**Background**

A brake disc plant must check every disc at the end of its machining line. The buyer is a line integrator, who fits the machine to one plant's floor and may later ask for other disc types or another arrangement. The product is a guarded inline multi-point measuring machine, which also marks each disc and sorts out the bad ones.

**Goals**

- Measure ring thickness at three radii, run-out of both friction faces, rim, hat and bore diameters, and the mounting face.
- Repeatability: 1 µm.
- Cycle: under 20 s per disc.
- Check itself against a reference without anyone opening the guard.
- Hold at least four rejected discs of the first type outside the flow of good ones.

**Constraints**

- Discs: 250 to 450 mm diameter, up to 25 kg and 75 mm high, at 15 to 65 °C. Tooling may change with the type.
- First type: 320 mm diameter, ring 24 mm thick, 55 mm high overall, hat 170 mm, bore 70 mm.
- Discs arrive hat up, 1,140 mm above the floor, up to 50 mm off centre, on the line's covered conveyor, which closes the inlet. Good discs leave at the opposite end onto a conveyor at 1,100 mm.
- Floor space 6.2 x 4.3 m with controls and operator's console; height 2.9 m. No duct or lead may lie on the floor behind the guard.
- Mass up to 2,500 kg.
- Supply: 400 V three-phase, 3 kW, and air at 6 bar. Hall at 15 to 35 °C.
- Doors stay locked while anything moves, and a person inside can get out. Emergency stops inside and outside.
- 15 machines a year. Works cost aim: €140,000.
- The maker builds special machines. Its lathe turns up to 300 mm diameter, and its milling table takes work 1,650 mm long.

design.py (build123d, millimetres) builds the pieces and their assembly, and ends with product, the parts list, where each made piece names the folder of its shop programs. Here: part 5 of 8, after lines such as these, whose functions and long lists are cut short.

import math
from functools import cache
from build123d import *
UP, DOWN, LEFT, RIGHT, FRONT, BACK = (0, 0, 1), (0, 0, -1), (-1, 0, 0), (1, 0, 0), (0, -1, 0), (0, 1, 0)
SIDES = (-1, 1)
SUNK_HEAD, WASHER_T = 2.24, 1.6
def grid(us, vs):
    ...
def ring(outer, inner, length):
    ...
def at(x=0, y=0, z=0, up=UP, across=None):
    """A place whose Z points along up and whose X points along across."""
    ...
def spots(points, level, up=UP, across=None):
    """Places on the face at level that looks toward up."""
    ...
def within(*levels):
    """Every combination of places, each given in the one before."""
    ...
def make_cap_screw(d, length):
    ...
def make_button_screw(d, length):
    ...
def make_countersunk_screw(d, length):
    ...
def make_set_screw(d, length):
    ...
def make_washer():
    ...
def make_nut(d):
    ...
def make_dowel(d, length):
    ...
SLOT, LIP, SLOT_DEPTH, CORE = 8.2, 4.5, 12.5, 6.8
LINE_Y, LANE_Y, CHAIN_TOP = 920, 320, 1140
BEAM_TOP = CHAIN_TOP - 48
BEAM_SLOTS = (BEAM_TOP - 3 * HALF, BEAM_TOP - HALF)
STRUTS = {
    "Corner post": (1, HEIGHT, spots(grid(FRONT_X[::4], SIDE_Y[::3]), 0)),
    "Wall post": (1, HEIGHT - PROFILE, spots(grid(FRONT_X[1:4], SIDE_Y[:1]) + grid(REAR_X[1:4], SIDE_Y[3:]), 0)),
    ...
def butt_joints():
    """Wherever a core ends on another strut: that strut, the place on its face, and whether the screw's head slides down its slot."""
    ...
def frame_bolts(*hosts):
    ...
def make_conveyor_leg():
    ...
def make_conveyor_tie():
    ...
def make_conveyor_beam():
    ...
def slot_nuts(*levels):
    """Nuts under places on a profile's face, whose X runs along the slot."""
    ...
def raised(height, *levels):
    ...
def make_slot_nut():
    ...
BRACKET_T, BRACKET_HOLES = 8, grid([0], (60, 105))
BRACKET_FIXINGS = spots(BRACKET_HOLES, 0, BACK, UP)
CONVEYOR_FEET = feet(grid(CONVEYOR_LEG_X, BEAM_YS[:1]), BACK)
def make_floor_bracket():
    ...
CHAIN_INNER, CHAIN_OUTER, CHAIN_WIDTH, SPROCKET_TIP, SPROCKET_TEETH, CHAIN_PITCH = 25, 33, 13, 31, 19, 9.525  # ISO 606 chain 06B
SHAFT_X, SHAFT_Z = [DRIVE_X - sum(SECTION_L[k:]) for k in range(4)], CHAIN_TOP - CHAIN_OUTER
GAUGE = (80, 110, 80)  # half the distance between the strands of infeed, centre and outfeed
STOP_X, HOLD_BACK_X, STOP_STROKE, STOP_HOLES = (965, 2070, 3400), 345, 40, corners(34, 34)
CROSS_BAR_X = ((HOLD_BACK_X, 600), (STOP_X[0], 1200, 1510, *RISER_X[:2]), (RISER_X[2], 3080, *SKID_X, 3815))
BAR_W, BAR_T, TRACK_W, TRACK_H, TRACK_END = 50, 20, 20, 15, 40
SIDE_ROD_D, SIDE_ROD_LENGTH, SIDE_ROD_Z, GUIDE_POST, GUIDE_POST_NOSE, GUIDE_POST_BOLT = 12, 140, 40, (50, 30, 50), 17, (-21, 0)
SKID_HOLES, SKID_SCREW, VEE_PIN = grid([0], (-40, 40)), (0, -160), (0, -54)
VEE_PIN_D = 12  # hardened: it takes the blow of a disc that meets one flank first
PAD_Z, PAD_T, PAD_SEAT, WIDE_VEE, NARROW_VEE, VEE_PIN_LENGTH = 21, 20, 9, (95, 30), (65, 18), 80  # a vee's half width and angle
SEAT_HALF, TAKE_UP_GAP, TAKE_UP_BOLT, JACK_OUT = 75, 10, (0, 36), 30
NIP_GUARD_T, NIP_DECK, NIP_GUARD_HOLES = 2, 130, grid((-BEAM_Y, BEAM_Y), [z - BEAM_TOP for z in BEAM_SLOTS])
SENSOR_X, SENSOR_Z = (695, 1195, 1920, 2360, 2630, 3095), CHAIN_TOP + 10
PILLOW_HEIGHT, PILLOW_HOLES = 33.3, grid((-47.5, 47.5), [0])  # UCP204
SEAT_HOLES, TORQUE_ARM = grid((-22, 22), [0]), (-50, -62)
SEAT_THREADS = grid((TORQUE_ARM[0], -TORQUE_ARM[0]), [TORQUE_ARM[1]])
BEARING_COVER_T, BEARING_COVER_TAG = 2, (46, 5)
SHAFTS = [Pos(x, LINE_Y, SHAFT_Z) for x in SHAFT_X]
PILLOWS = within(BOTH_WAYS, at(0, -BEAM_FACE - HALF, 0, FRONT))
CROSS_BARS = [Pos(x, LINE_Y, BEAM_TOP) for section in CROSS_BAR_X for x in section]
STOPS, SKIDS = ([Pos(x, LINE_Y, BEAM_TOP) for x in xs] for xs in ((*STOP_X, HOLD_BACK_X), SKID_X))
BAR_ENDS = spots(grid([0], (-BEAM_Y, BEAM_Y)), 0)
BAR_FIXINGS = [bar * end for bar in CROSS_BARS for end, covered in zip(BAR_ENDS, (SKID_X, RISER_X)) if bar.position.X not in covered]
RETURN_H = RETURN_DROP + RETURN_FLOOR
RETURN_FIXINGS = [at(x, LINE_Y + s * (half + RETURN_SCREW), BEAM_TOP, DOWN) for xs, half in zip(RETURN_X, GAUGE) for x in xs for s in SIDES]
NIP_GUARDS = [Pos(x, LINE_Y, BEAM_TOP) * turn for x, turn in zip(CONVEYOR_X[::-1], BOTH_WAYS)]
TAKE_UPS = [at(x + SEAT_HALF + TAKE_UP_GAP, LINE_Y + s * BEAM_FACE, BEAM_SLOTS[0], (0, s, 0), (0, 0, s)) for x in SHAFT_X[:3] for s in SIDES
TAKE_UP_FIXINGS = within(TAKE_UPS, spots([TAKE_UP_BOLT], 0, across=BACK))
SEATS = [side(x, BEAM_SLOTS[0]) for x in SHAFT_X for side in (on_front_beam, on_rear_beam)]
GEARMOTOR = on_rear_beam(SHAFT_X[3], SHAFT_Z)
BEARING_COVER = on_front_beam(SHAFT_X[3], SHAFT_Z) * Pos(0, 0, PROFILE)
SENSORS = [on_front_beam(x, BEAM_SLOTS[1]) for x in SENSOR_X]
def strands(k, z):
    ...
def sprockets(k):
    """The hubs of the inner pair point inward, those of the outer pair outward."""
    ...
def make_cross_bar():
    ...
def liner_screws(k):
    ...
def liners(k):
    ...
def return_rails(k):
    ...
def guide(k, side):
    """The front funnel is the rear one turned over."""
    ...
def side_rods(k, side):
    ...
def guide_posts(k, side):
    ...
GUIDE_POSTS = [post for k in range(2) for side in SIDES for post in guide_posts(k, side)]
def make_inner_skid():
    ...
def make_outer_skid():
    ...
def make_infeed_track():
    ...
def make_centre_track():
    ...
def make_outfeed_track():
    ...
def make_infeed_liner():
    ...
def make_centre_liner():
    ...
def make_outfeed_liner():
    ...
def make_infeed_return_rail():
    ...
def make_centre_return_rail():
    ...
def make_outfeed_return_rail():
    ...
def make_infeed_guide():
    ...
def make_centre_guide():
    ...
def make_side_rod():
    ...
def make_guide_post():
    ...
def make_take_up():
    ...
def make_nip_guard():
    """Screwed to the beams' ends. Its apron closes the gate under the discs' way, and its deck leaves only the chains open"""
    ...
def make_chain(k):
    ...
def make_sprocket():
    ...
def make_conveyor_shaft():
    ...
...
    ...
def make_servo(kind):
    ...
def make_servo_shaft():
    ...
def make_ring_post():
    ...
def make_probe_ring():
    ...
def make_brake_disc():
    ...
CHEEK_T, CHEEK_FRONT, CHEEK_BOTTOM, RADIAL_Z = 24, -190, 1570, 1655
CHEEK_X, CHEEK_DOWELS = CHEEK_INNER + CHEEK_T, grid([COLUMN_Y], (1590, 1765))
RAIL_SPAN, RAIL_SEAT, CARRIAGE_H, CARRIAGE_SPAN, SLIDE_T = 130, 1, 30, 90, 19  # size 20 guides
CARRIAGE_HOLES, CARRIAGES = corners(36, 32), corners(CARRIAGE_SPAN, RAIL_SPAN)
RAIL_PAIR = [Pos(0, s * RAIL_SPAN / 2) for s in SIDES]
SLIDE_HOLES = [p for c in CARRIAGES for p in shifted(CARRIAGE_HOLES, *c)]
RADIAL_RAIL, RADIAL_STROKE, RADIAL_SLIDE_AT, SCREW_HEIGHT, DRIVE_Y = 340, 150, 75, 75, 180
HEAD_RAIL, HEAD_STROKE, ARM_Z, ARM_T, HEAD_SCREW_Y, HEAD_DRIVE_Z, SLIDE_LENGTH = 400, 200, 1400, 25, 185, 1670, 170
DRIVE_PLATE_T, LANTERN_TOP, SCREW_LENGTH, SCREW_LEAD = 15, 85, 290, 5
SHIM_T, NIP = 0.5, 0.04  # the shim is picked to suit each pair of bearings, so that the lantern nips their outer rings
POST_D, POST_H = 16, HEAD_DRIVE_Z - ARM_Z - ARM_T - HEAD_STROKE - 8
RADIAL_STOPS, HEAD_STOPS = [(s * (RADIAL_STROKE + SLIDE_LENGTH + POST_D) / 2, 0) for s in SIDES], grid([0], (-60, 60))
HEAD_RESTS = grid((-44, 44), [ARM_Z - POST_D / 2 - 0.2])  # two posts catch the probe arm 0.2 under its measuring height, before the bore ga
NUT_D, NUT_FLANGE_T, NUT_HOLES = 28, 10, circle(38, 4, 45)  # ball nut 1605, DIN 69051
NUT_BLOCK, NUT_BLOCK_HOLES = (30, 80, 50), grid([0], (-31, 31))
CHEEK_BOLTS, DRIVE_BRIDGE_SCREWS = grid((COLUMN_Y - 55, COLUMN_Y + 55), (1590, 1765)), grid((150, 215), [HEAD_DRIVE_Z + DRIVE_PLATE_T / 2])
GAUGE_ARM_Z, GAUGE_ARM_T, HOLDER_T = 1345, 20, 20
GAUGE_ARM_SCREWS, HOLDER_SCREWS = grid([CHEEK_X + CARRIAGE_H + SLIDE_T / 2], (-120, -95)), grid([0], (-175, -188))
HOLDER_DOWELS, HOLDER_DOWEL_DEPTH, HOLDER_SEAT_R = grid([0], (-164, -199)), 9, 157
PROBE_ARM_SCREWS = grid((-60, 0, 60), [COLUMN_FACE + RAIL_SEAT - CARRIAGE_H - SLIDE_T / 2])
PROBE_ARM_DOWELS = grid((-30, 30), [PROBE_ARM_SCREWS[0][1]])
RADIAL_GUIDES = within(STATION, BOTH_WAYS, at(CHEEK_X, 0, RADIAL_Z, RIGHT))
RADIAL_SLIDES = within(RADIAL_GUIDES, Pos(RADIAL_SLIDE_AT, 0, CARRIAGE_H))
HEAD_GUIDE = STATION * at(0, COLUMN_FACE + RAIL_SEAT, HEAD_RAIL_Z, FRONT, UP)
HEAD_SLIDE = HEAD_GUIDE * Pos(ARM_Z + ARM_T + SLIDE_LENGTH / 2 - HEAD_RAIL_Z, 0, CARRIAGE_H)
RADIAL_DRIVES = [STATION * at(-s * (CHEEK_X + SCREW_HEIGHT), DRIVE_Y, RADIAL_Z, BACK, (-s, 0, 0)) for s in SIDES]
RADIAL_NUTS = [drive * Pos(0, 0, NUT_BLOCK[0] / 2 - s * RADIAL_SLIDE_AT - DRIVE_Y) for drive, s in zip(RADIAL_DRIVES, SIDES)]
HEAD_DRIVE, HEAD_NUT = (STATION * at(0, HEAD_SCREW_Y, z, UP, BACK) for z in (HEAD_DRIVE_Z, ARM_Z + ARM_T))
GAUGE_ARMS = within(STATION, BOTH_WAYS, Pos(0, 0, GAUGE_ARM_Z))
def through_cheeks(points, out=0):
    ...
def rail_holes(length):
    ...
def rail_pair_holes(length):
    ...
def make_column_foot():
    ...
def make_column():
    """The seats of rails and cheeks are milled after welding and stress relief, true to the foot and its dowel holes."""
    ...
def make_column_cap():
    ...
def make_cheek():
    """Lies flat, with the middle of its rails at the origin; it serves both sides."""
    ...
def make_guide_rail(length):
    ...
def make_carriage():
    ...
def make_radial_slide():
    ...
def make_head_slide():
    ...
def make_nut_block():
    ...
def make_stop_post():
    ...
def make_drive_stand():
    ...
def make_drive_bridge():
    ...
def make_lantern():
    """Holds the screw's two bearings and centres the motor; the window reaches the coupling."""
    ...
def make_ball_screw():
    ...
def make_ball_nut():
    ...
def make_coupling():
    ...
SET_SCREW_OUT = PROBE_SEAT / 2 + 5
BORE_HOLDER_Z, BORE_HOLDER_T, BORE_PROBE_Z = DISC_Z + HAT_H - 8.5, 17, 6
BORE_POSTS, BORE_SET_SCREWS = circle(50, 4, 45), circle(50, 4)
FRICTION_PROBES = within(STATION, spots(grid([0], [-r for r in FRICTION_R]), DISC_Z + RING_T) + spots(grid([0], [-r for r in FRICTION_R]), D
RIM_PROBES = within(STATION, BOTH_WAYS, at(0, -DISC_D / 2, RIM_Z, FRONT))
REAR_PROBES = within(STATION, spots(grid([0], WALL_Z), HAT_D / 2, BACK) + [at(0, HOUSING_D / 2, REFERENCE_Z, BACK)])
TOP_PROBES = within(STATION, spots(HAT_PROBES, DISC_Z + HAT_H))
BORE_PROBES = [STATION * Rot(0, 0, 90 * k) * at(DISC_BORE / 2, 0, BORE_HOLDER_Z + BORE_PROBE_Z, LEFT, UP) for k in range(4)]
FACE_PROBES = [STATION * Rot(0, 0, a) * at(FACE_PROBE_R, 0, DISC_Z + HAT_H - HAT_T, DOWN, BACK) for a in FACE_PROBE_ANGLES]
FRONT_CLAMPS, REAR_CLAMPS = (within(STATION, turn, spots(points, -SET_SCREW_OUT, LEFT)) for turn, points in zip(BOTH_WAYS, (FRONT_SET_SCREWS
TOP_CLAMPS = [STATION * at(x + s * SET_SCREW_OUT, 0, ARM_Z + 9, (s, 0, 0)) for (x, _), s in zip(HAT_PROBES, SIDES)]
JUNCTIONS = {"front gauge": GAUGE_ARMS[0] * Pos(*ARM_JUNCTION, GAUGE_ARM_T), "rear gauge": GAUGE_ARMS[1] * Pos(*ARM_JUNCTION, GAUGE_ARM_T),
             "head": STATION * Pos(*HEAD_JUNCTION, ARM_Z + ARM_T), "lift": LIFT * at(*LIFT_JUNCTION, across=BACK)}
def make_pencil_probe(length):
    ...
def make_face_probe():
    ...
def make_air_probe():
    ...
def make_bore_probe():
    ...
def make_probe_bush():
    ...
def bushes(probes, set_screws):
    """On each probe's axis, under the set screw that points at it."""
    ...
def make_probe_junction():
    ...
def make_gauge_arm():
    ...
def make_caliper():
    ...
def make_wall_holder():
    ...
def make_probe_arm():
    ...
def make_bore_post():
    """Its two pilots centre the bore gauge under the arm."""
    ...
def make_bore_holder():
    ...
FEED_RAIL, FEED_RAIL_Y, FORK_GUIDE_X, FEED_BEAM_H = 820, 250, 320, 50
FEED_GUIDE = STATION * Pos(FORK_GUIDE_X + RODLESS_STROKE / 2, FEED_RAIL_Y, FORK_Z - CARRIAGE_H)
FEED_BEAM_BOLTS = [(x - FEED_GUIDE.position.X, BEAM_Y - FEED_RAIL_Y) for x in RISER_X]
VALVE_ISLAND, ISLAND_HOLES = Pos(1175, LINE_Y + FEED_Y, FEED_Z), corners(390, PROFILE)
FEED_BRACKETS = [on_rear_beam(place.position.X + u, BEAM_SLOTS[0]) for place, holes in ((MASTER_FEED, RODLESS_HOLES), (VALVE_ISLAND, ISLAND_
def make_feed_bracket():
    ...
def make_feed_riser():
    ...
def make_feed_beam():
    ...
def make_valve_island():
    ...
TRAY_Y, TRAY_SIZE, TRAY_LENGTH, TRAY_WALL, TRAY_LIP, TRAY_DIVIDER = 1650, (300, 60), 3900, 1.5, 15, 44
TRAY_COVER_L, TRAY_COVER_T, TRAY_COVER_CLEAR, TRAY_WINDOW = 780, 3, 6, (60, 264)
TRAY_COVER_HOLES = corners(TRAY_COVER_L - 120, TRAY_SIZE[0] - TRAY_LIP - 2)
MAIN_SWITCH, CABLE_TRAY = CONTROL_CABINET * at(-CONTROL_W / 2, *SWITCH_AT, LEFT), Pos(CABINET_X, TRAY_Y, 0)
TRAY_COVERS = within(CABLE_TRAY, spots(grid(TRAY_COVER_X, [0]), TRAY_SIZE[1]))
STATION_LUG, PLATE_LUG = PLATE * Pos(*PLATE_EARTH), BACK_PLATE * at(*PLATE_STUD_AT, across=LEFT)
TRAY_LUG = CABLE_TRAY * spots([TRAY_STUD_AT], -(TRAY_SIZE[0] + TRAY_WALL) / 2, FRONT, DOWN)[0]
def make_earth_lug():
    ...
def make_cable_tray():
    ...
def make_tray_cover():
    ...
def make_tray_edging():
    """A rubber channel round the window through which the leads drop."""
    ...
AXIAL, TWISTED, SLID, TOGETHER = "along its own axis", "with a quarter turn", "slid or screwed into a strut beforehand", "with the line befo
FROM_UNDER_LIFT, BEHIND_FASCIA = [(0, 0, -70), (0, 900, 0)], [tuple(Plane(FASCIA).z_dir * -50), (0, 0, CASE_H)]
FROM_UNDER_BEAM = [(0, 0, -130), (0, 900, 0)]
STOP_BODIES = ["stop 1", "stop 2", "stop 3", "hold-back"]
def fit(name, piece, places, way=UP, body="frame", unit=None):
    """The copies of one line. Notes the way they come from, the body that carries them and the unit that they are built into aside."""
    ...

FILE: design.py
if __name__ == "__main__":
    assembly = Compound(children=[
        # Base frame, welded, and the station plate on three supports
        *fit("Base cross tube", make_base_cross_tube(), within(STATION, spots(grid(BASE_X, (BASE_LOW_Z, BASE_TOP - TUBE / 2)) + [(x, BASE_TOP - TUBE / 2) for x, _ in SUPPORTS[:2]], BASE_Y[0] + TUBE / 2, BACK))),  # Base cross tube
        *fit("Base long tube", make_base_long_tube(), within(STATION, spots(grid(BASE_Y, (BASE_LOW_Z, BASE_TOP - TUBE / 2)), BASE_X[0] + TUBE / 2, RIGHT))),  # Base long tube
        *fit("Base leg", make_base_leg(), raised(MOUNT_H + FOOT_PLATE_T, BASE_LEGS)),  # Base leg
        *fit("Base foot", make_base_foot(), raised(MOUNT_H, BASE_LEGS), DOWN),  # Base foot
        *fit("Support", make_support(), within(STATION, spots(SUPPORTS, BASE_TOP))),  # Support
        *fit("Levelling mount", make_levelling_mount(), BASE_LEGS, DOWN),  # Levelling mount
        *fit("Station plate", make_station_plate(), PLATE),  # Station plate
        *fit("Cap screw M12x60", make_cap_screw(12, 60), within(PLATE, spots(SUPPORTS, -15)), AXIAL),  # Cap screw M12x60
        # Lift
        *fit("Ball bushing", make_ball_bushing(), within(PLATE, spots(LIFT_RODS, 0))),  # Ball bushing
        *fit("Cap screw M5x16", make_cap_screw(5, 16), within(PLATE, spots(LIFT_RODS, 0), spots(BUSH_HOLES, BUSH_FLANGE)), AXIAL),  # Cap screw M5x16
        *fit("Lift cylinder", make_lift_cylinder(), PLATE * Pos(*RAM, -PLATE_T), DOWN),  # Lift cylinder
        *fit("Lift piston", make_lift_piston(), LIFT * Pos(*RAM, -LIFT_T), TOGETHER, body="lift"),  # Lift piston
        *fit("Cap screw M8x50", make_cap_screw(8, 50), within(PLATE * Pos(*RAM), spots(RAM_HOLES, -15)), AXIAL),  # Cap screw M8x50
        *fit("Guide rod", make_guide_rod(), within(LIFT, spots(LIFT_RODS, ROD_TOP)), body="lift"),  # Guide rod
        *fit("Stop washer", make_stop_washer(), within(LIFT, spots(LIFT_RODS, ROD_TOP - ROD_LENGTH, DOWN)), DOWN, body="lift"),  # Stop washer

        *fit("Cap screw M10x25", make_cap_screw(10, 25), within(LIFT, spots(LIFT_RODS, ROD_TOP - ROD_LENGTH - 8, DOWN)), AXIAL, body="lift"),  # Cap screw M10x25
        *fit("Ram nut", make_ram_nut(), LIFT * Pos(*RAM, -LIFT_T), body="lift"),  # Ram nut
        *fit("Lift plate", make_lift_plate(), LIFT, body="lift"),  # Lift plate
        *fit("Cap screw M10x35", make_cap_screw(10, 35), within(LIFT, spots(LIFT_RODS, 0)), AXIAL, body="lift"),  # Cap screw M10x35
        *fit("Cable comb", make_cable_comb(), COMBS[0], AXIAL, body="lift"),  # Cable comb
        *fit("Cap screw M5x16", make_cap_screw(5, 16), within(COMBS[0], spots(COMB_HOLES, COMB_T)), AXIAL, body="lift"),  # Cap screw M5x16
        *fit("Cable comb", make_cable_comb(), COMBS[1], AXIAL),  # Cable comb
        *fit("Cap screw M5x16", make_cap_screw(5, 16), within(COMBS[1], spots(COMB_HOLES, COMB_T)), AXIAL),  # Cap screw M5x16
        # Spindle cartridge, built aside
        *fit("Spindle shaft", make_spindle_shaft(), LIFT, body="spindle", unit="spindle"),  # Spindle shaft
        *fit("Spindle cap", make_spindle_cap(), LIFT * Pos(0, 0, HOUSING_H), DOWN, body="lift", unit="spindle"),  # Spindle cap
        *fit("Spindle outer ring", make_bearing_ring(BEARING_D, 77.1, BEARING_W), LIFT * Pos(0, 0, HOUSING_H - BEARING_W), DOWN, body="lift", unit="spindle"),  # Spindle outer ring
        *fit("Spindle inner ring", make_bearing_ring(77, JOURNAL, BEARING_W), LIFT * Pos(0, 0, HOUSING_H - BEARING_W), TOGETHER, body="spindle", unit="spindle"),  # Spindle inner ring
        *fit("Spindle outer ring", make_bearing_ring(BEARING_D, 77.1, BEARING_W), LIFT * Pos(0, 0, HOUSING_H - 2 * BEARING_W), DOWN, body="lift", unit="spindle"),  # Spindle outer ring
        *fit("Spindle inner ring", make_bearing_ring(77, JOURNAL, BEARING_W), LIFT * Pos(0, 0, HOUSING_H - 2 * BEARING_W), TOGETHER, body="spindle", unit="spindle"),  # Spindle inner ring
        *fit("Inner spacer", make_inner_spacer(), LIFT * Pos(0, 0, SPACER_Z), DOWN, body="spindle", unit="spindle"),  # Inner spacer
        *fit("Outer spacer", make_outer_spacer(), LIFT * Pos(0, 0, SPACER_Z), DOWN, body="lift", unit="spindle"),  # Outer spacer
        *fit("Spindle outer ring", make_bearing_ring(BEARING_D, 77.1, BEARING_W), LIFT * Pos(0, 0, SHOULDER_Z + BEARING_W), DOWN, body="lift", unit="spindle"),  # Spindle outer ring
        *fit("Spindle inner ring", make_bearing_ring(77, JOURNAL, BEARING_W), LIFT * Pos(0, 0, SHOULDER_Z + BEARING_W), TOGETHER, body="spindle", unit="spindle"),  # Spindle inner ring
        *fit("Spindle outer ring", make_bearing_ring(BEARING_D, 77.1, BEARING_W), LIFT * Pos(0, 0, SHOULDER_Z), DOWN, body="lift", unit="spindle"),  # Spindle outer ring
        *fit("Spindle inner ring", make_bearing_ring(77, JOURNAL, BEARING_W), LIFT * Pos(0, 0, SHOULDER_Z), TOGETHER, body="spindle", unit="spindle"),  # Spindle inner ring
        *fit("Spindle nut", make_spindle_nut(), LIFT * at(0, 0, SHOULDER_Z, DOWN), DOWN, body="spindle", unit="spindle"),  # Spindle nut
        *fit("Spindle housing", make_spindle_housing(), LIFT, DOWN, body="lift", unit="spindle"),  # Spindle housing
        *fit("Cap screw M5x20", make_cap_screw(5, 20), within(LIFT, spots(CAP_SCREWS, HOUSING_H + CAP_T)), AXIAL, body="lift", unit="spindle"),  # Cap screw M5x20
        *fit("Cap screw M10x30", make_cap_screw(10, 30), within(LIFT, spots(HOUSING_BOLTS, HOUSING_FLANGE_T)), AXIAL, body="lift"),  # Cap screw M10x30
        # Encoder, belt drive and centring
        *fit("Encoder", make_encoder(), LIFT * Pos(0, 0, -LIFT_T), FROM_UNDER_LIFT, body="lift"),  # Encoder
        *fit("Encoder hub", ring(60, 50, ENCODER_T), LIFT * Pos(0, 0, -LIFT_T - 2 * TETHER_T - ENCODER_T), TOGETHER, body="spindle"),  # Encoder hub
        *fit("Cap screw M4x10", make_cap_screw(4, 10), within(LIFT, spots(ENCODER_SCREWS, -LIFT_T - TETHER_T, DOWN)), AXIAL, body="lift"),  # Cap screw M4x10
        *fit("Gear mount", make_gear_mount(), GEAR_MOUNT, [(0, 0, -70), (-2600, 0, 0)], body="lift"),  # Gear mount
        *fit("Cap screw M5x35", make_cap_screw(5, 35), within(GEAR_MOUNT, spots(GEAR_MOUNT_HOLES, LIFT_T)), AXIAL, body="lift"),  # Cap screw M5x35
        *fit("Planetary gearbox", make_planetary_gearbox(), SPINDLE_GEAR, body="lift"),  # Planetary gearbox
        *fit("Gearbox output", make_gearbox_output(), SPINDLE_GEAR, TOGETHER, body="gear output"),  # Gearbox output
        *fit("Gearbox input", ring(26, SERVO_SHAFT, 34), SPINDLE_GEAR * Pos(0, 0, 30.2), TOGETHER, body="spindle rotor"),  # Gearbox input
        *fit("Cap screw M5x16", make_cap_screw(5, 16), within(GEAR_MOUNT, spots(GEAR_HOLES, -GEAR_MOUNT_T, DOWN)), AXIAL, body="lift"),  # Cap screw M5x16
        *fit("Spindle servo", make_servo("spindle"), SPINDLE_GEAR * at(0, 0, GEAR_LENGTH, UP, BACK), AXIAL, body="lift"),  # Spindle servo
        *fit("Spindle servo shaft", make_servo_shaft(), SPINDLE_GEAR * at(0, 0, GEAR_LENGTH, UP, BACK), TOGETHER, body="spindle rotor"),  # Spindle servo shaft
        *fit("Cap screw M5x20", make_cap_screw(5, 20), within(SPINDLE_GEAR, spots(SERVO_HOLES, GEAR_LENGTH + SERVO_FLANGE_T)), AXIAL, body="lift"),  # Cap screw M5x20
        *fit("Motor pulley", make_motor_pulley(), LIFT * Pos(-BELT_CENTRES, 0, TAIL_Z), [(0, 0, -45), (-2600, 0, 0)], body="gear output"),  # Motor pulley
        *fit("Set screw M5x8", make_set_screw(5, 8), LIFT * at(-BELT_CENTRES - 15, 0, TAIL_Z + 25, LEFT), AXIAL, body="gear output"),  # Set screw M5x8
        *fit("Spindle pulley", make_spindle_pulley(), LIFT * Pos(0, 0, TAIL_Z), FROM_UNDER_LIFT, body="spindle"),  # Spindle pulley
        *fit("Set screw M5x20", make_set_screw(5, 20), within(LIFT, [Rot(0, 0, a) for a in (0, 90)], at(40, 0, TAIL_Z + PULLEY_W - 4, RIGHT)), AXIAL, body="spindle"),  # Set screw M5x20
        *fit("Spindle belt", make_spindle_belt(), LIFT * Pos(0, 0, TAIL_Z + 1), "threaded", body="lift"),  # Spindle belt
        *fit("Centring cylinder", make_centring_cylinder(), CENTRING, FROM_UNDER_LIFT, body="spindle"),  # Centring cylinder
        *fit("Centring piston", make_centring_piston(), CENTRING * Pos(0, 0, -PULL_RESERVE), TOGETHER, body="drawbar"),  # Centring piston
        *fit("Cap screw M5x20", make_cap_screw(5, 20), within(CENTRING, spots(CENTRING_SCREWS, 8)), [(0, 0, -100), (0, 900, 0)], body="spindle"),  # Cap screw M5x20
        *fit("Drawbar", make_drawbar(), LIFT * Pos(0, 0, TAIL_Z + PULL_RESERVE), body="drawbar"),  # Drawbar
        *fit("Rest head", make_rest_head(), LIFT * Pos(0, 0, NOSE_Z), body="spindle"),  # Rest head
        *fit("Cap screw M6x60", make_cap_screw(6, 60), within(LIFT, spots(REST_SCREWS, NOSE_Z + REST_H - 20)), AXIAL, body="spindle"),  # Cap screw M6x60
        *fit("Collet", make_collet(), COLLET, body="spindle"),  # Collet
        *fit("Cap screw M5x16", make_cap_screw(5, 16), within(COLLET, spots(COLLET_SCREWS, 8)), AXIAL, body="spindle"),  # Cap screw M5x16
        *fit("Centring cone", make_centring_cone(), COLLET * Pos(0, 0, CONE_Z), body="drawbar"),  # Centring cone
        *fit("Cap screw M8x25", make_cap_screw(8, 25), COLLET * Pos(0, 0, CONE_Z + CONE_H / 2), AXIAL, body="drawbar"),  # Cap screw M8x25
        # Three probes under the mounting face
        *fit("Ring post", make_ring_post(), within(LIFT, spots(RING_POSTS, HOUSING_H + CAP_T)), body="lift"),  # Ring post
        *fit("Probe ring", make_probe_ring(), LIFT * Pos(0, 0, PROBE_RING_Z), body="lift", unit="probe ring"),  # Probe ring
        *fit("Probe bush", make_probe_bush(), within(FACE_PROBES, at(0, 0, NOSE_Z + REST_H - PROBE_RING_Z - PROBE_RING_T / 2, UP, BACK)), DOWN, body="lift", unit="probe ring"),  # Probe bush
        *fit("Face probe", make_face_probe(), FACE_PROBES, DOWN, body="lift", unit="probe ring"),  # Face probe
        *fit("Set screw M4x5", make_set_screw(4, 5), [LIFT * Rot(0, 0, a) * at(FACE_PROBE_R + SET_SCREW_OUT, 0, PROBE_RING_Z + PROBE_RING_T / 2, RIGHT) for a in FACE_PROBE_ANGLES], AXIAL, body="lift", unit="probe ring"),  # Set screw M4x5
        *fit("Cap screw M5x60", make_cap_screw(5, 60), within(LIFT, spots(RING_POSTS, PROBE_RING_Z + PROBE_RING_T)), AXIAL, body="lift"),  # Cap screw M5x60
        *fit("Probe junction", make_probe_junction(), JUNCTIONS["lift"], AXIAL, body="lift"),  # Probe junction
        *fit("Cap screw M4x16", make_cap_screw(4, 16), within(JUNCTIONS["lift"], spots(JUNCTION_HOLES, 6)), AXIAL, body="lift"),  # Cap screw M4x16
        *fit("Cable tray", make_cable_tray(), CABLE_TRAY),  # Cable tray
        *fit("Earth lug", make_earth_lug(), TRAY_LUG),  # Earth lug
        *fit("Button screw M8x12", make_button_screw(8, 12), TRAY_LUG * at(0, 0, -TRAY_WALL, DOWN), AXIAL),  # Button screw M8x12
        *fit("Nut M8", make_nut(8), raised(2, TRAY_LUG), AXIAL),  # Nut M8
        *fit("Tray cover", make_tray_cover(), TRAY_COVERS),  # Tray cover
        *fit("Tray edging", make_tray_edging(), TRAY_COVERS, "threaded"),  # Tray edging
        *fit("Button screw M5x10", make_button_screw(5, 10), within(TRAY_COVERS, spots(TRAY_COVER_HOLES, TRAY_COVER_T)), AXIAL),  # Button screw M5x10
        *fit("Earth lug", make_earth_lug(), STATION_LUG),  # Earth lug
        *fit("Button screw M8x12", make_button_screw(8, 12), raised(2, STATION_LUG), AXIAL),  # Button screw M8x12
        # Conveyor frame; the screws whose heads slide down a post are started in their rails first
        *fit("Button screw M8x20", make_button_screw(8, 20), [end * Pos(0, 0, LIP) for host, _, end, slid in butt_joints() if slid and host != "Door stile"], SLID),  # Button screw M8x20
        *fit("Conveyor leg", make_conveyor_leg(), STRUTS["Conveyor leg"][2]),  # Conveyor leg
        *fit("Floor bracket", make_floor_bracket(), CONVEYOR_FEET),  # Floor bracket
        *fit("Slot nut", make_slot_nut(), slot_nuts(CONVEYOR_FEET, BRACKET_FIXINGS), SLID),  # Slot nut
        *fit("Button screw M8x20", make_button_screw(8, 20), raised(8, CONVEYOR_FEET, BRACKET_FIXINGS), AXIAL),  # Button screw M8x20
        *fit("Conveyor tie", make_conveyor_tie(), STRUTS["Conveyor tie"][2]),  # Conveyor tie
        *fit("Conveyor beam", make_conveyor_beam(), STRUTS["Conveyor beam"][2]),  # Conveyor beam
        *fit("Countersunk screw M8x100", make_countersunk_screw(8, 100), frame_bolts("Conveyor beam"), AXIAL),  # Countersunk screw M8x100
        *fit("Cross bar", make_cross_bar(), CROSS_BARS),  # Cross bar
        *fit("Slot nut", make_slot_nut(), slot_nuts(CROSS_BARS, BAR_ENDS), SLID),  # Slot nut
        *fit("Button screw M8x30", make_button_screw(8, 30), raised(BAR_T, BAR_FIXINGS), AXIAL),  # Button screw M8x30
        *fit("Outer skid", make_outer_skid(), raised(BAR_T, SKIDS)),  # Outer skid
        *fit("Cap screw M8x45", make_cap_screw(8, 45), raised(BAR_T + 15, SKIDS, BAR_ENDS[0]), AXIAL),  # Cap screw M8x45
        *fit("Inner skid", make_inner_skid(), raised(BAR_T, SKIDS[1:])),  # Inner skid
        *fit("Cap screw M6x30", make_cap_screw(6, 30), within(SKIDS, spots([SKID_SCREW], 0, DOWN)) + within(SKIDS[1:], spots(SKID_HOLES, 0, DOWN)), AXIAL),  # Cap screw M6x30
        *fit("Infeed track", make_infeed_track(), strands(0, BEAM_TOP + BAR_T)),  # Infeed track
        *fit("Centre track", make_centre_track(), strands(1, BEAM_TOP + BAR_T)),  # Centre track
        *fit("Outfeed track", make_outfeed_track(), strands(2, BEAM_TOP + BAR_T)),  # Outfeed track
        *fit("Cap screw M6x30", make_cap_screw(6, 30), [at(x, LINE_Y + s * half, BEAM_TOP, DOWN) for xs, half in zip(CROSS_BAR_X, GAUGE) for x in xs for s in SIDES], FROM_UNDER_BEAM),  # Cap screw M6x30
        *fit("Infeed liner", make_infeed_liner(), liners(0)),  # Infeed liner
        *fit("Centre liner", make_centre_liner(), liners(1)),  # Centre liner
        *fit("Outfeed liner", make_outfeed_liner(), liners(2)),  # Outfeed liner
        *fit("Countersunk screw M4x16", make_countersunk_screw(4, 16), [screw for k in range(3) for screw in within(strands(k, SHAFT_Z + CHAIN_INNER), spots(liner_screws(k), 0))], AXIAL),  # Countersunk screw M4x16
        # Stops
        *fit("Stop cylinder", make_stop_cylinder(), STOPS, FROM_UNDER_BEAM),  # Stop cylinder
        *fit("Stop piston", make_stop_piston(), STOPS, TOGETHER, body=STOP_BODIES),  # Stop piston
        *fit("Countersunk screw M5x30", make_countersunk_screw(5, 30), within(STOPS, spots(STOP_HOLES, BAR_T)), AXIAL),  # Countersunk screw M5x30
        *fit("Stop vee", make_stop_vee(), raised(PAD_Z, STOPS[:2]), body=STOP_BODIES),  # Stop vee
        *fit("Marking vee", make_marking_vee(), raised(PAD_Z, STOPS[2]), body="stop 3"),  # Marking vee
        *fit("Vee pin", make_dowel(VEE_PIN_D, VEE_PIN_LENGTH), within(STOPS[:3], Pos(*VEE_PIN, PAD_Z + PAD_T - VEE_PIN_LENGTH)), body=STOP_BODIES),  # Vee pin
        *fit("Stop pad", make_stop_pad(), raised(PAD_Z, STOPS[3]), body="hold-back"),  # Stop pad
        *fit("Cap screw M6x20", make_cap_screw(6, 20), raised(PAD_Z + PAD_SEAT, STOPS), AXIAL, body=STOP_BODIES),  # Cap screw M6x20
        # Return rails, slid in from the ends
        *fit("Centre return rail", make_centre_return_rail(), return_rails(1), [(-3000, 0, 0)]),  # Centre return rail
        *fit("Infeed return rail", make_infeed_return_rail(), return_rails(0), LEFT),  # Infeed return rail
        *fit("Outfeed return rail", make_outfeed_return_rail(), return_rails(2), RIGHT),  # Outfeed return rail
        *fit("Rail sleeve", ring(8, 6.2, RETURN_H), RETURN_FIXINGS, FROM_UNDER_BEAM),  # Rail sleeve
        *fit("Washer M6", make_washer(), raised(RETURN_H, RETURN_FIXINGS), FROM_UNDER_BEAM),  # Washer M6
        *fit("Cap screw M6x40", make_cap_screw(6, 40), raised(RETURN_H + WASHER_T, RETURN_FIXINGS), FROM_UNDER_BEAM),  # Cap screw M6x40
        # Shafts, chains and gearmotor
        *fit("Bearing seat", make_bearing_seat(), SEATS),  # Bearing seat
        *fit("Slot nut", make_slot_nut(), slot_nuts(SEATS, spots(SEAT_HOLES, 0)), SLID),  # Slot nut
        *fit("Cap screw M8x30", make_cap_screw(8, 30), raised(18, SEATS, spots(SEAT_HOLES, 0)), AXIAL),  # Cap screw M8x30
        *fit("Conveyor shaft", make_conveyor_shaft(), SHAFTS[0], body="shaft 1", unit="shaft 1"),  # Conveyor shaft
        *fit("Sprocket", make_sprocket(), sprockets(0)[0::2], FRONT, body="shaft 1", unit="shaft 1"),  # Sprocket
        *fit("Sprocket", make_sprocket(), sprockets(0)[1::2], BACK, body="shaft 1", unit="shaft 1"),  # Sprocket
        *fit("Set screw M6x10", make_set_screw(6, 10), within(sprockets(0), at(20, 0, 16, RIGHT)), AXIAL, body="shaft 1", unit="shaft 1"),  # Set screw M6x10
        *fit("Pillow block", make_pillow_block(), within(SHAFTS[0], PILLOWS), AXIAL, unit="shaft 1"),  # Pillow block
        *fit("Pillow insert", make_pillow_insert(), within(SHAFTS[0], PILLOWS), TOGETHER, body="shaft 1", unit="shaft 1"),  # Pillow insert
        *fit("Set screw M6x8", make_set_screw(6, 8), within(SHAFTS[0], PILLOWS, at(18, 0, 17.5, RIGHT)), AXIAL, body="shaft 1", unit="shaft 1"),  # Set screw M6x8
        *fit("Conveyor shaft", make_conveyor_shaft(), SHAFTS[1], body="shaft 2", unit="shaft 2"),  # Conveyor shaft
        *fit("Sprocket", make_sprocket(), sprockets(1)[0::2], FRONT, body="shaft 2", unit="shaft 2"),  # Sprocket
        *fit("Sprocket", make_sprocket(), sprockets(1)[1::2], BACK, body="shaft 2", unit="shaft 2"),  # Sprocket
        *fit("Set screw M6x10", make_set_screw(6, 10), within(sprockets(1), at(20, 0, 16, RIGHT)), AXIAL, body="shaft 2", unit="shaft 2"),  # Set screw M6x10
        *fit("Pillow block", make_pillow_block(), within(SHAFTS[1], PILLOWS), AXIAL, unit="shaft 2"),  # Pillow block
        *fit("Pillow insert", make_pillow_insert(), within(SHAFTS[1], PILLOWS), TOGETHER, body="shaft 2", unit="shaft 2"),  # Pillow insert
        *fit("Set screw M6x8", make_set_screw(6, 8), within(SHAFTS[1], PILLOWS, at(18, 0, 17.5, RIGHT)), AXIAL, body="shaft 2", unit="shaft 2"),  # Set screw M6x8
        *fit("Conveyor shaft", make_conveyor_shaft(), SHAFTS[2], body="shaft 3", unit="shaft 3"),  # Conveyor shaft
        *fit("Sprocket", make_sprocket(), sprockets(2)[0::2], FRONT, body="shaft 3", unit="shaft 3"),  # Sprocket
        *fit("Sprocket", make_sprocket(), sprockets(2)[1::2], BACK, body="shaft 3", unit="shaft 3"),  # Sprocket
        *fit("Set screw M6x10", make_set_screw(6, 10), within(sprockets(2), at(20, 0, 16, RIGHT)), AXIAL, body="shaft 3", unit="shaft 3"),  # Set screw M6x10
        *fit("Pillow block", make_pillow_block(), within(SHAFTS[2], PILLOWS), AXIAL, unit="shaft 3"),  # Pillow block
        *fit("Pillow insert", make_pillow_insert(), within(SHAFTS[2], PILLOWS), TOGETHER, body="shaft 3", unit="shaft 3"),  # Pillow insert
        *fit("Set screw M6x8", make_set_screw(6, 8), within(SHAFTS[2], PILLOWS, at(18, 0, 17.5, RIGHT)), AXIAL, body="shaft 3", unit="shaft 3"),  # Set screw M6x8
        *fit("Drive shaft", make_drive_shaft(), SHAFTS[3], body="shaft 4", unit="shaft 4"),  # Drive shaft
        *fit("Sprocket", make_sprocket(), sprockets(3)[0::2], FRONT, body="shaft 4", unit="shaft 4"),  # Sprocket
        *fit("Sprocket", make_sprocket(), sprockets(3)[1::2], BACK, body="shaft 4", unit="shaft 4"),  # Sprocket
        *fit("Set screw M6x10", make_set_screw(6, 10), within(sprockets(3), at(20, 0, 16, RIGHT)), AXIAL, body="shaft 4", unit="shaft 4"),  # Set screw M6x10
        *fit("Pillow block", make_pillow_block(), within(SHAFTS[3], PILLOWS), AXIAL, unit="shaft 4"),  # Pillow block
        *fit("Pillow insert", make_pillow_insert(), within(SHAFTS[3], PILLOWS), TOGETHER, body="shaft 4", unit="shaft 4"),  # Pillow insert
        *fit("Set screw M6x8", make_set_screw(6, 8), within(SHAFTS[3], PILLOWS, at(18, 0, 17.5, RIGHT)), AXIAL, body="shaft 4", unit="shaft 4"),  # Set screw M6x8
        *fit("Cap screw M10x30", make_cap_screw(10, 30), within(SHAFTS, PILLOWS, spots(PILLOW_HOLES, 14 - PILLOW_HEIGHT, BACK)), AXIAL),  # Cap screw M10x30
        *fit("Drive key", make_drive_key(), SHAFTS[3] * Pos(0, KEY_Y, KEY_Z), body="shaft 4"),  # Drive key
        *fit("Gearmotor", make_gearmotor(), GEARMOTOR, BACK),  # Gearmotor
        *fit("Gearmotor hub", make_gearmotor_hub(), GEARMOTOR, TOGETHER, body="shaft 4"),  # Gearmotor hub
        *fit("Set screw M6x10", make_set_screw(6, 10), GEARMOTOR * at(20, 0, 60, RIGHT), AXIAL, body="shaft 4"),  # Set screw M6x10
        *fit("Cap screw M8x25", make_cap_screw(8, 25), GEARMOTOR * Pos(*TORQUE_ARM, 50), AXIAL),  # Cap screw M8x25
        *fit("Infeed chain", make_chain(0), strands(0, SHAFT_Z), "threaded"),  # Infeed chain
        *fit("Centre chain", make_chain(1), strands(1, SHAFT_Z), "threaded"),  # Centre chain
        *fit("Outfeed chain", make_chain(2), strands(2, SHAFT_Z), "threaded"),  # Outfeed chain
        *fit("Take-up", make_take_up(), TAKE_UPS, AXIAL),  # Take-up
        *fit("Slot nut", make_slot_nut(), slot_nuts(TAKE_UP_FIXINGS), SLID),  # Slot nut
        *fit("Button screw M8x20", make_button_screw(8, 20), raised(BRACKET_T, TAKE_UP_FIXINGS), AXIAL),  # Button screw M8x20
        *fit("Nut M8", make_nut(8), within(TAKE_UPS, at(0, BRACKET_T, JACK_OUT, BACK)), AXIAL),  # Nut M8
        *fit("Cap screw M8x35", make_cap_screw(8, 35), within(TAKE_UPS, at(0, 35 - TAKE_UP_GAP, JACK_OUT, BACK)), AXIAL),  # Cap screw M8x35
        *fit("Bearing cover", make_bearing_cover(), BEARING_COVER, unit="bearing cover"),  # Bearing cover
        *fit("Tag", make_tag(), BEARING_COVER * Pos(*BEARING_COVER_TAG, BEARING_COVER_T), AXIAL, unit="bearing cover"),  # Tag
        *fit("Button screw M8x12", make_button_screw(8, 12), BEARING_COVER * Pos(*BEARING_COVER_TAG, BEARING_COVER_T + 1), AXIAL, unit="bearing cover"),  # Button screw M8x12
        *fit("Nut M8", make_nut(8), BEARING_COVER * at(*BEARING_COVER_TAG, 0, DOWN), AXIAL, unit="bearing cover"),  # Nut M8
        *fit("Button screw M8x16", make_button_screw(8, 16), within(BEARING_COVER, spots(SEAT_THREADS, BEARING_COVER_T)), AXIAL),  # Button screw M8x16
        *fit("Nip guard", make_nip_guard(), NIP_GUARDS),  # Nip guard
        *fit("Button screw M8x16", make_button_screw(8, 16), within(NIP_GUARDS, spots(NIP_GUARD_HOLES, NIP_GUARD_T, RIGHT)), AXIAL),  # Button screw M8x16
        # Side guides, with their rods welded on
        *fit("Infeed guide", make_infeed_guide(), guide(0, -1), unit="front funnel"),  # Infeed guide
        *fit("Side rod", make_side_rod(), side_rods(0, -1), AXIAL, unit="front funnel"),  # Side rod
        *fit("Guide post", make_guide_post(), guide_posts(0, -1), FRONT, unit="front funnel"),  # Guide post
        *fit("Infeed guide", make_infeed_guide(), guide(0, 1), unit="rear funnel"),  # Infeed guide
        *fit("Side rod", make_side_rod(), side_rods(0, 1), AXIAL, unit="rear funnel"),  # Side rod
        *fit("Guide post", make_guide_post(), guide_posts(0, 1), BACK, unit="rear funnel"),  # Guide post
        *fit("Centre guide", make_centre_guide(), guide(1, -1), unit="front guide"),  # Centre guide
        *fit("Side rod", make_side_rod(), side_rods(1, -1), AXIAL, unit="front guide"),  # Side rod
        *fit("Guide post", make_guide_post(), guide_posts(1, -1), FRONT, unit="front guide"),  # Guide post
        *fit("Centre guide", make_centre_guide(), guide(1, 1), unit="rear guide"),  # Centre guide
        *fit("Side rod", make_side_rod(), side_rods(1, 1), AXIAL, unit="rear guide"),  # Side rod
        *fit("Guide post", make_guide_post(), guide_posts(1, 1), BACK, unit="rear guide"),  # Guide post
        *fit("Slot nut", make_slot_nut(), slot_nuts(GUIDE_POSTS, Pos(*GUIDE_POST_BOLT, 0)), SLID),  # Slot nut
        *fit("Cap screw M8x50", make_cap_screw(8, 50), within(GUIDE_POSTS, Pos(*GUIDE_POST_BOLT, SIDE_ROD_Z)), AXIAL),  # Cap screw M8x50
        *fit("Cap screw M6x16", make_cap_screw(6, 16), within(GUIDE_POSTS, at(SIDE_ROD_D / 2 + 16, 0, SIDE_ROD_Z, RIGHT)), AXIAL),  # Cap screw M6x16
        # Sensors, thermometer and valve island
        *fit("Sensor holder", make_sensor_holder(), SENSORS),  # Sensor holder
        *fit("Tag", make_tag(), raised(4, SENSORS), AXIAL),  # Tag
        *fit("Slot nut", make_slot_nut(), slot_nuts(SENSORS), SLID),  # Slot nut
        *fit("Button screw M8x16", make_button_screw(8, 16), raised(5, SENSORS), AXIAL),  # Button screw M8x16
        *fit("Light sensor", make_light_sensor(), within(SENSORS, Pos(0, SENSOR_Z - BEAM_SLOTS[1], 4)), AXIAL),  # Light sensor
        *fit("Bridge upright", make_bridge_upright(), UPRIGHTS),  # Bridge upright
        *fit("Slot nut", make_slot_nut(), slot_nuts(UPRIGHTS, spots(UPRIGHT_HOLES, 0)), SLID),  # Slot nut
        *fit("Cap screw M8x25", make_cap_screw(8, 25), raised(15, UPRIGHTS, spots(UPRIGHT_HOLES, 0)), AXIAL),  # Cap screw M8x25
        *fit("Bridge", make_bridge(), THERMOMETER, unit="thermometer"),  # Bridge
        *fit("Thermometer cylinder", make_guided_cylinder(THERMOMETER_STROKE), THERMOMETER, unit="thermometer"),  # Thermometer cylinder
        *fit("Thermometer yoke", make_guided_yoke(THERMOMETER_STROKE), THERMOMETER, TOGETHER, body="thermometer", unit="thermometer"),  # Thermometer yoke
        *fit("Cap screw M8x35", make_cap_screw(8, 35), within(THERMOMETER, spots(GUIDED_FACE_HOLES, -BRIDGE_T, DOWN)), AXIAL, unit="thermometer"),  # Cap screw M8x35
        *fit("Thermometer", make_thermometer(), THERMOMETER * Pos(0, 0, -YOKE_T), DOWN, body="thermometer", unit="thermometer"),  # Thermometer
        *fit("Cap screw M6x35", make_cap_screw(6, 35), within(THERMOMETER, spots(BRIDGE_HOLES, 0)), AXIAL),  # Cap screw M6x35
        *fit("Feed bracket", make_feed_bracket(), FEED_BRACKETS),  # Feed bracket
        *fit("Slot nut", make_slot_nut(), slot_nuts(FEED_BRACKETS, spots(UPRIGHT_HOLES, 0)), SLID),  # Slot nut
        *fit("Cap screw M8x25", make_cap_screw(8, 25), raised(15, FEED_BRACKETS, spots(UPRIGHT_HOLES, 0)), AXIAL),  # Cap screw M8x25
        *fit("Valve island", make_valve_island(), VALVE_ISLAND),  # Valve island
        *fit("Cap screw M8x35", make_cap_screw(8, 35), within(VALVE_ISLAND, spots(ISLAND_HOLES, 20, BACK)), AXIAL),  # Cap screw M8x35
        # Rail of the master feed
        *fit("Feed riser", make_feed_riser(), within(FEED_GUIDE, spots(FEED_BEAM_BOLTS, -FEED_BEAM_H))),  # Feed riser
        *fit("Feed beam", make_feed_beam(), FEED_GUIDE),  # Feed beam
        *fit("Cap screw M8x100", make_cap_screw(8, 100), within(FEED_GUIDE, spots(FEED_BEAM_BOLTS, -20)), AXIAL),  # Cap screw M8x100
        *fit("Feed rail", make_guide_rail(FEED_RAIL), FEED_GUIDE),  # Feed rail
        *fit("Cap screw M5x20", make_cap_screw(5, 20), within(FEED_GUIDE, spots(rail_holes(FEED_RAIL), 9)), AXIAL),  # Cap screw M5x20
        # Disc on the spindle
        *fit("Brake disc", make_brake_disc(), STATION * Pos(0, 0, DISC_Z), body="disc"),  # Brake disc
        # Column and upper probe slide
        *fit("Column foot", make_column_foot(), COLUMN_FOOT, unit="column"),  # Column foot
        *fit("Column", make_column(), STATION * Pos(0, COLUMN_Y, COLUMN_Z), unit="column"),  # Column
        *fit("Column cap", make_column_cap(), STATION * Pos(0, COLUMN_Y, HEAD_TOP - COLUMN_CAP_T), unit="column"),  # Column cap
        *fit("Dowel", make_dowel(10, 50), within(COLUMN_FOOT, spots(COLUMN_DOWELS, -22))),  # Dowel
        *fit("Cap screw M12x50", make_cap_screw(12, 50), within(COLUMN_FOOT, spots(COLUMN_BOLTS, COLUMN_FOOT_T)), AXIAL),  # Cap screw M12x50
        *fit("Stop post", make_stop_post(), within(STATION, spots(HEAD_RESTS, COLUMN_FACE, FRONT)), AXIAL),  # Stop post
        *fit("Cap screw M8x50", make_cap_screw(8, 50), within(STATION, spots(HEAD_RESTS, COLUMN_FACE - POST_H, FRONT)), AXIAL),  # Cap screw M8x50
        *fit("Head rail", make_guide_rail(HEAD_RAIL), within(HEAD_GUIDE, RAIL_PAIR), AXIAL),  # Head rail
        *fit("Cap screw M5x20", make_cap_screw(5, 20), within(HEAD_GUIDE, spots(rail_pair_holes(HEAD_RAIL), 9)), AXIAL),  # Cap screw M5x20

        *fit("Carriage", make_carriage(), within(HEAD_SLIDE, spots(CARRIAGES, -CARRIAGE_H)), body="head"),  # Carriage
        *fit("Bore holder", make_bore_holder(), STATION * Pos(0, 0, BORE_HOLDER_Z), body="head", unit="bore gauge"),  # Bore holder
        *fit("Probe bush", make_probe_bush(), within(BORE_PROBES, at(0, 0, 9.5, DOWN)), AXIAL, body="head", unit="bore gauge"),  # Probe bush
        *fit("Bore probe", make_bore_probe(), BORE_PROBES[0], [(-15, 0, 0), (0, 0, 40)], body="head", unit="bore gauge"),  # Bore probe
        *fit("Bore probe", make_bore_probe(), BORE_PROBES[1], [(0, -15, 0), (0, 0, 40)], body="head", unit="bore gauge"),  # Bore probe
        *fit("Bore probe", make_bore_probe(), BORE_PROBES[2], [(15, 0, 0), (0, 0, 40)], body="head", unit="bore gauge"),  # Bore probe
        *fit("Bore probe", make_bore_probe(), BORE_PROBES[3], [(0, 15, 0), (0, 0, 40)], body="head", unit="bore gauge"),  # Bore probe
        *fit("Set screw M4x5", make_set_screw(4, 5), within(STATION, spots(BORE_SET_SCREWS, BORE_HOLDER_Z + BORE_PROBE_Z + SET_SCREW_OUT)), AXIAL, body="head", unit="bore gauge"),  # Set screw M4x5
        *fit("Bore post", make_bore_post(), STATION * Pos(0, 0, BORE_HOLDER_Z + BORE_HOLDER_T), body="head"),  # Bore post
        *fit("Probe arm", make_probe_arm(), STATION * Pos(0, 0, ARM_Z), body="head", unit="head"),  # Probe arm
        *fit("Head slide", make_head_slide(), HEAD_SLIDE, body="head", unit="head"),  # Head slide
        *fit("Arm dowel", make_dowel(6, 30), within(STATION, spots(PROBE_ARM_DOWELS, ARM_Z + 5)), DOWN, body="head", unit="head"),  # Arm dowel
        *fit("Cap screw M8x30", make_cap_screw(8, 30), within(STATION, spots(PROBE_ARM_SCREWS, ARM_Z + 9, DOWN)), AXIAL, body="head", unit="head"),  # Cap screw M8x30
        *fit("Cap screw M5x20", make_cap_screw(5, 20), within(HEAD_SLIDE, spots(SLIDE_HOLES, 14)), AXIAL, body="head"),  # Cap screw M5x20
        *fit("Cap screw M5x100", make_cap_screw(5, 100), within(STATION, spots(BORE_POSTS, ARM_Z + ARM_T)), AXIAL, body="head"),  # Cap screw M5x100
        *fit("Probe bush", make_probe_bush(), bushes(TOP_PROBES, TOP_CLAMPS), AXIAL, body="head"),  # Probe bush
        *fit("Long probe", make_pencil_probe(93.2), TOP_PROBES, AXIAL, body="head"),  # Long probe
        *fit("Set screw M4x5", make_set_screw(4, 5), TOP_CLAMPS, AXIAL, body="head"),  # Set screw M4x5
        *fit("Probe junction", make_probe_junction(), JUNCTIONS["head"], AXIAL, body="head"),  # Probe junction
        *fit("Cap screw M4x16", make_cap_screw(4, 16), within(JUNCTIONS["head"], spots(JUNCTION_HOLES, 6)), AXIAL, body="head"),  # Cap screw M4x16
        # Cheeks, drive of the upper slide, and radial slides
        *fit("Cheek", make_cheek(), [STATION * at(x, 0, RADIAL_Z, RIGHT) for x in (-CHEEK_X, CHEEK_X - CHEEK_T)]),  # Cheek
        *fit("Cheek dowel", make_dowel(10, 32), through_cheeks(CHEEK_DOWELS, -34), AXIAL),  # Cheek dowel
        *fit("Cap screw M10x35", make_cap_screw(10, 35), through_cheeks(CHEEK_BOLTS), AXIAL),  # Cap screw M10x35
        *fit("Radial rail", make_guide_rail(RADIAL_RAIL), within(RADIAL_GUIDES, RAIL_PAIR), AXIAL),  # Radial rail
        *fit("Cap screw M5x20", make_cap_screw(5, 20), within(RADIAL_GUIDES, spots(rail_pair_holes(RADIAL_RAIL), 9)), AXIAL),  # Cap screw M5x20
        *fit("Ball screw", make_ball_screw(), HEAD_DRIVE, AXIAL, body="head screw", unit="head drive"),  # Ball screw
        *fit("Ball nut", make_ball_nut(), HEAD_NUT, TOGETHER, body="head", unit="head drive"),  # Ball nut
        *fit("Drive bridge", make_drive_bridge(), HEAD_DRIVE, AXIAL, unit="head drive"),  # Drive bridge
        *fit("Screw outer ring", make_bearing_ring(28, 21.1, 8), [HEAD_DRIVE * Pos(0, 0, DRIVE_PLATE_T + z) for z in (0, 8)], AXIAL, unit="head drive"),  # Screw outer ring
        *fit("Screw inner ring", make_bearing_ring(21, 12, 8), [HEAD_DRIVE * Pos(0, 0, DRIVE_PLATE_T + z) for z in (0, 8)], TOGETHER, body="head screw", unit="head drive"),  # Screw inner ring
        *fit("Bearing nut", ring(20, 12, 8), HEAD_DRIVE * Pos(0, 0, 31), AXIAL, body="head screw", unit="head drive"),  # Bearing nut
        *fit("Shim ring", ring(28, 22, SHIM_T), HEAD_DRIVE * Pos(0, 0, DRIVE_PLATE_T + 16), AXIAL, unit="head drive"),  # Shim ring
        *fit("Lantern", make_lantern(), HEAD_DRIVE * Pos(0, 0, DRIVE_PLATE_T), AXIAL, unit="head drive"),  # Lantern
        *fit("Coupling", make_coupling(), HEAD_DRIVE * Pos(0, 0, 41), AXIAL, body="head screw", unit="head drive"),  # Coupling
        *fit("Head servo", make_servo("head"), HEAD_DRIVE * Pos(0, 0, LANTERN_TOP), AXIAL, unit="head drive"),  # Head servo
        *fit("Head servo shaft", make_servo_shaft(), HEAD_DRIVE * Pos(0, 0, LANTERN_TOP), TOGETHER, body="head screw", unit="head drive"),  # Head servo shaft
        *fit("Cap screw M5x90", make_cap_screw(5, 90), within(HEAD_DRIVE, spots(SERVO_HOLES, LANTERN_TOP + SERVO_FLANGE_T)), AXIAL, unit="head drive"),  # Cap screw M5x90
        *fit("Stop post", make_stop_post(), within(HEAD_DRIVE, spots(HEAD_STOPS, 0, DOWN)), AXIAL, unit="head drive"),  # Stop post
        *fit("Cap screw M8x50", make_cap_screw(8, 50), raised(POST_H, within(HEAD_DRIVE, spots(HEAD_STOPS, 0, DOWN))), AXIAL, unit="head drive"),  # Cap screw M8x50
        *fit("Cap screw M5x25", make_cap_screw(5, 25), within(HEAD_NUT, spots(NUT_HOLES, NUT_FLANGE_T)), AXIAL, body="head"),  # Cap screw M5x25
        *fit("Cap screw M6x35", make_cap_screw(6, 35), through_cheeks(DRIVE_BRIDGE_SCREWS), AXIAL),  # Cap screw M6x35
        *fit("Carriage", make_carriage(), within(RADIAL_SLIDES[0], spots(CARRIAGES[::-1], -CARRIAGE_H)), FRONT, body="front gauge"),  # Carriage
        *fit("Caliper", make_caliper(), GAUGE_ARMS[0], body="front gauge", unit="front gauge"),  # Caliper
        *fit("Probe bush", make_probe_bush(), bushes([*FRICTION_PROBES, RIM_PROBES[0]], FRONT_CLAMPS), AXIAL, body="front gauge", unit="front gauge"),  # Probe bush
        *fit("Air probe", make_air_probe(), FRICTION_PROBES, AXIAL, body="front gauge", unit="front gauge"),  # Air probe
        *fit("Rim probe", make_pencil_probe(59.7), RIM_PROBES[0], AXIAL, body="front gauge", unit="front gauge"),  # Rim probe
        *fit("Set screw M4x5", make_set_screw(4, 5), FRONT_CLAMPS, AXIAL, body="front gauge", unit="front gauge"),  # Set screw M4x5
        *fit("Gauge arm", make_gauge_arm(), GAUGE_ARMS[0], body="front gauge", unit="front gauge"),  # Gauge arm
        *fit("Holder dowel", make_dowel(5, 24), within(GAUGE_ARMS[0], spots(HOLDER_DOWELS, -8)), AXIAL, body="front gauge", unit="front gauge"),  # Holder dowel
        *fit("Cap screw M6x30", make_cap_screw(6, 30), within(GAUGE_ARMS[0], spots(HOLDER_SCREWS, GAUGE_ARM_T)), AXIAL, body="front gauge", unit="front gauge"),  # Cap screw M6x30
        *fit("Probe junction", make_probe_junction(), JUNCTIONS["front gauge"], AXIAL, body="front gauge", unit="front gauge"),  # Probe junction
        *fit("Cap screw M4x16", make_cap_screw(4, 16), within(JUNCTIONS["front gauge"], spots(JUNCTION_HOLES, 6)), AXIAL, body="front gauge", unit="front gauge"),  # Cap screw M4x16
        *fit("Radial slide", make_radial_slide(), RADIAL_SLIDES[0], body="front gauge", unit="front gauge"),  # Radial slide
        *fit("Cap screw M6x35", make_cap_screw(6, 35), within(GAUGE_ARMS[0], spots(GAUGE_ARM_SCREWS, 0, DOWN)), AXIAL, body="front gauge", unit="front gauge"),  # Cap screw M6x35
        *fit("Cap screw M5x25", make_cap_screw(5, 25), within(RADIAL_SLIDES[0], spots(SLIDE_HOLES, SLIDE_T)), AXIAL, body="front gauge"),  # Cap screw M5x25
        *fit("Stop post", make_stop_post(), within(RADIAL_GUIDES[0], spots(RADIAL_STOPS, 0)), AXIAL),  # Stop post
        *fit("Cap screw M8x50", make_cap_screw(8, 50), raised(POST_H, within(RADIAL_GUIDES[0], spots(RADIAL_STOPS, 0))), AXIAL),  # Cap screw M8x50
        *fit("Ball screw", make_ball_screw(), RADIAL_DRIVES[0], AXIAL, body="front gauge screw", unit="front gauge drive"),  # Ball screw
        *fit("Ball nut", make_ball_nut(), RADIAL_NUTS[0], TOGETHER, body="front gauge", unit="front gauge drive"),  # Ball nut
        *fit("Nut block", make_nut_block(), RADIAL_SLIDES[0] * Pos(0, 0, SLIDE_T), FRONT, body="front gauge", unit="front gauge drive"),  # Nut block
        *fit("Cap screw M5x25", make_cap_screw(5, 25), within(RADIAL_NUTS[0], spots(NUT_HOLES, NUT_FLANGE_T)), AXIAL, body="front gauge", unit="front gauge drive"),  # Cap screw M5x25
        *fit("Drive stand", make_drive_stand(), RADIAL_DRIVES[0], AXIAL, unit="front gauge drive"),  # Drive stand
        *fit("Screw outer ring", make_bearing_ring(28, 21.1, 8), [RADIAL_DRIVES[0] * Pos(0, 0, DRIVE_PLATE_T + z) for z in (0, 8)], AXIAL, unit="front gauge drive"),  # Screw outer ring
        *fit("Screw inner ring", make_bearing_ring(21, 12, 8), [RADIAL_DRIVES[0] * Pos(0, 0, DRIVE_PLATE_T + z) for z in (0, 8)], TOGETHER, body="front gauge screw", unit="front gauge drive"),  # Screw inner ring
        *fit("Bearing nut", ring(20, 12, 8), RADIAL_DRIVES[0] * Pos(0, 0, 31), AXIAL, body="front gauge screw", unit="front gauge drive"),  # Bearing nut
        *fit("Shim ring", ring(28, 22, SHIM_T), RADIAL_DRIVES[0] * Pos(0, 0, DRIVE_PLATE_T + 16), AXIAL, unit="front gauge drive"),  # Shim ring
        *fit("Lantern", make_lantern(), RADIAL_DRIVES[0] * Pos(0, 0, DRIVE_PLATE_T), AXIAL, unit="front gauge drive"),  # Lantern
        *fit("Coupling", make_coupling(), RADIAL_DRIVES[0] * Pos(0, 0, 41), AXIAL, body="front gauge screw", unit="front gauge drive"),  # Coupling
        *fit("Radial servo", make_servo("radial"), RADIAL_DRIVES[0] * at(0, 0, LANTERN_TOP, UP, LEFT), AXIAL, unit="front gauge drive"),  # Radial servo
        *fit("Radial servo shaft", make_servo_shaft(), RADIAL_DRIVES[0] * at(0, 0, LANTERN_TOP, UP, LEFT), TOGETHER, body="front gauge screw", unit="front gauge drive"),  # Radial servo shaft
        *fit("Cap screw M5x90", make_cap_screw(5, 90), within(RADIAL_DRIVES[0], spots(SERVO_HOLES, LANTERN_TOP + SERVO_FLANGE_T)), AXIAL, unit="front gauge drive"),  # Cap screw M5x90
        *fit("Cap screw M6x60", make_cap_screw(6, 60), within(RADIAL_SLIDES[0], spots(NUT_BLOCK_HOLES, SLIDE_T + NUT_BLOCK[2])), AXIAL, body="front gauge"),  # Cap screw M6x60
        *fit("Carriage", make_carriage(), within(RADIAL_SLIDES[1], spots(CARRIAGES, -CARRIAGE_H)), FRONT, body="rear gauge"),  # Carriage
        *fit("Wall holder", make_wall_holder(), GAUGE_ARMS[1], body="rear gauge", unit="rear gauge"),  # Wall holder
        *fit("Probe bush", make_probe_bush(), bushes([*REAR_PROBES, RIM_PROBES[1]], REAR_CLAMPS), AXIAL, body="rear gauge", unit="rear gauge"),  # Probe bush
        *fit("Long probe", make_pencil_probe(93.2), REAR_PROBES, AXIAL, body="rear gauge", unit="rear gauge"),  # Long probe
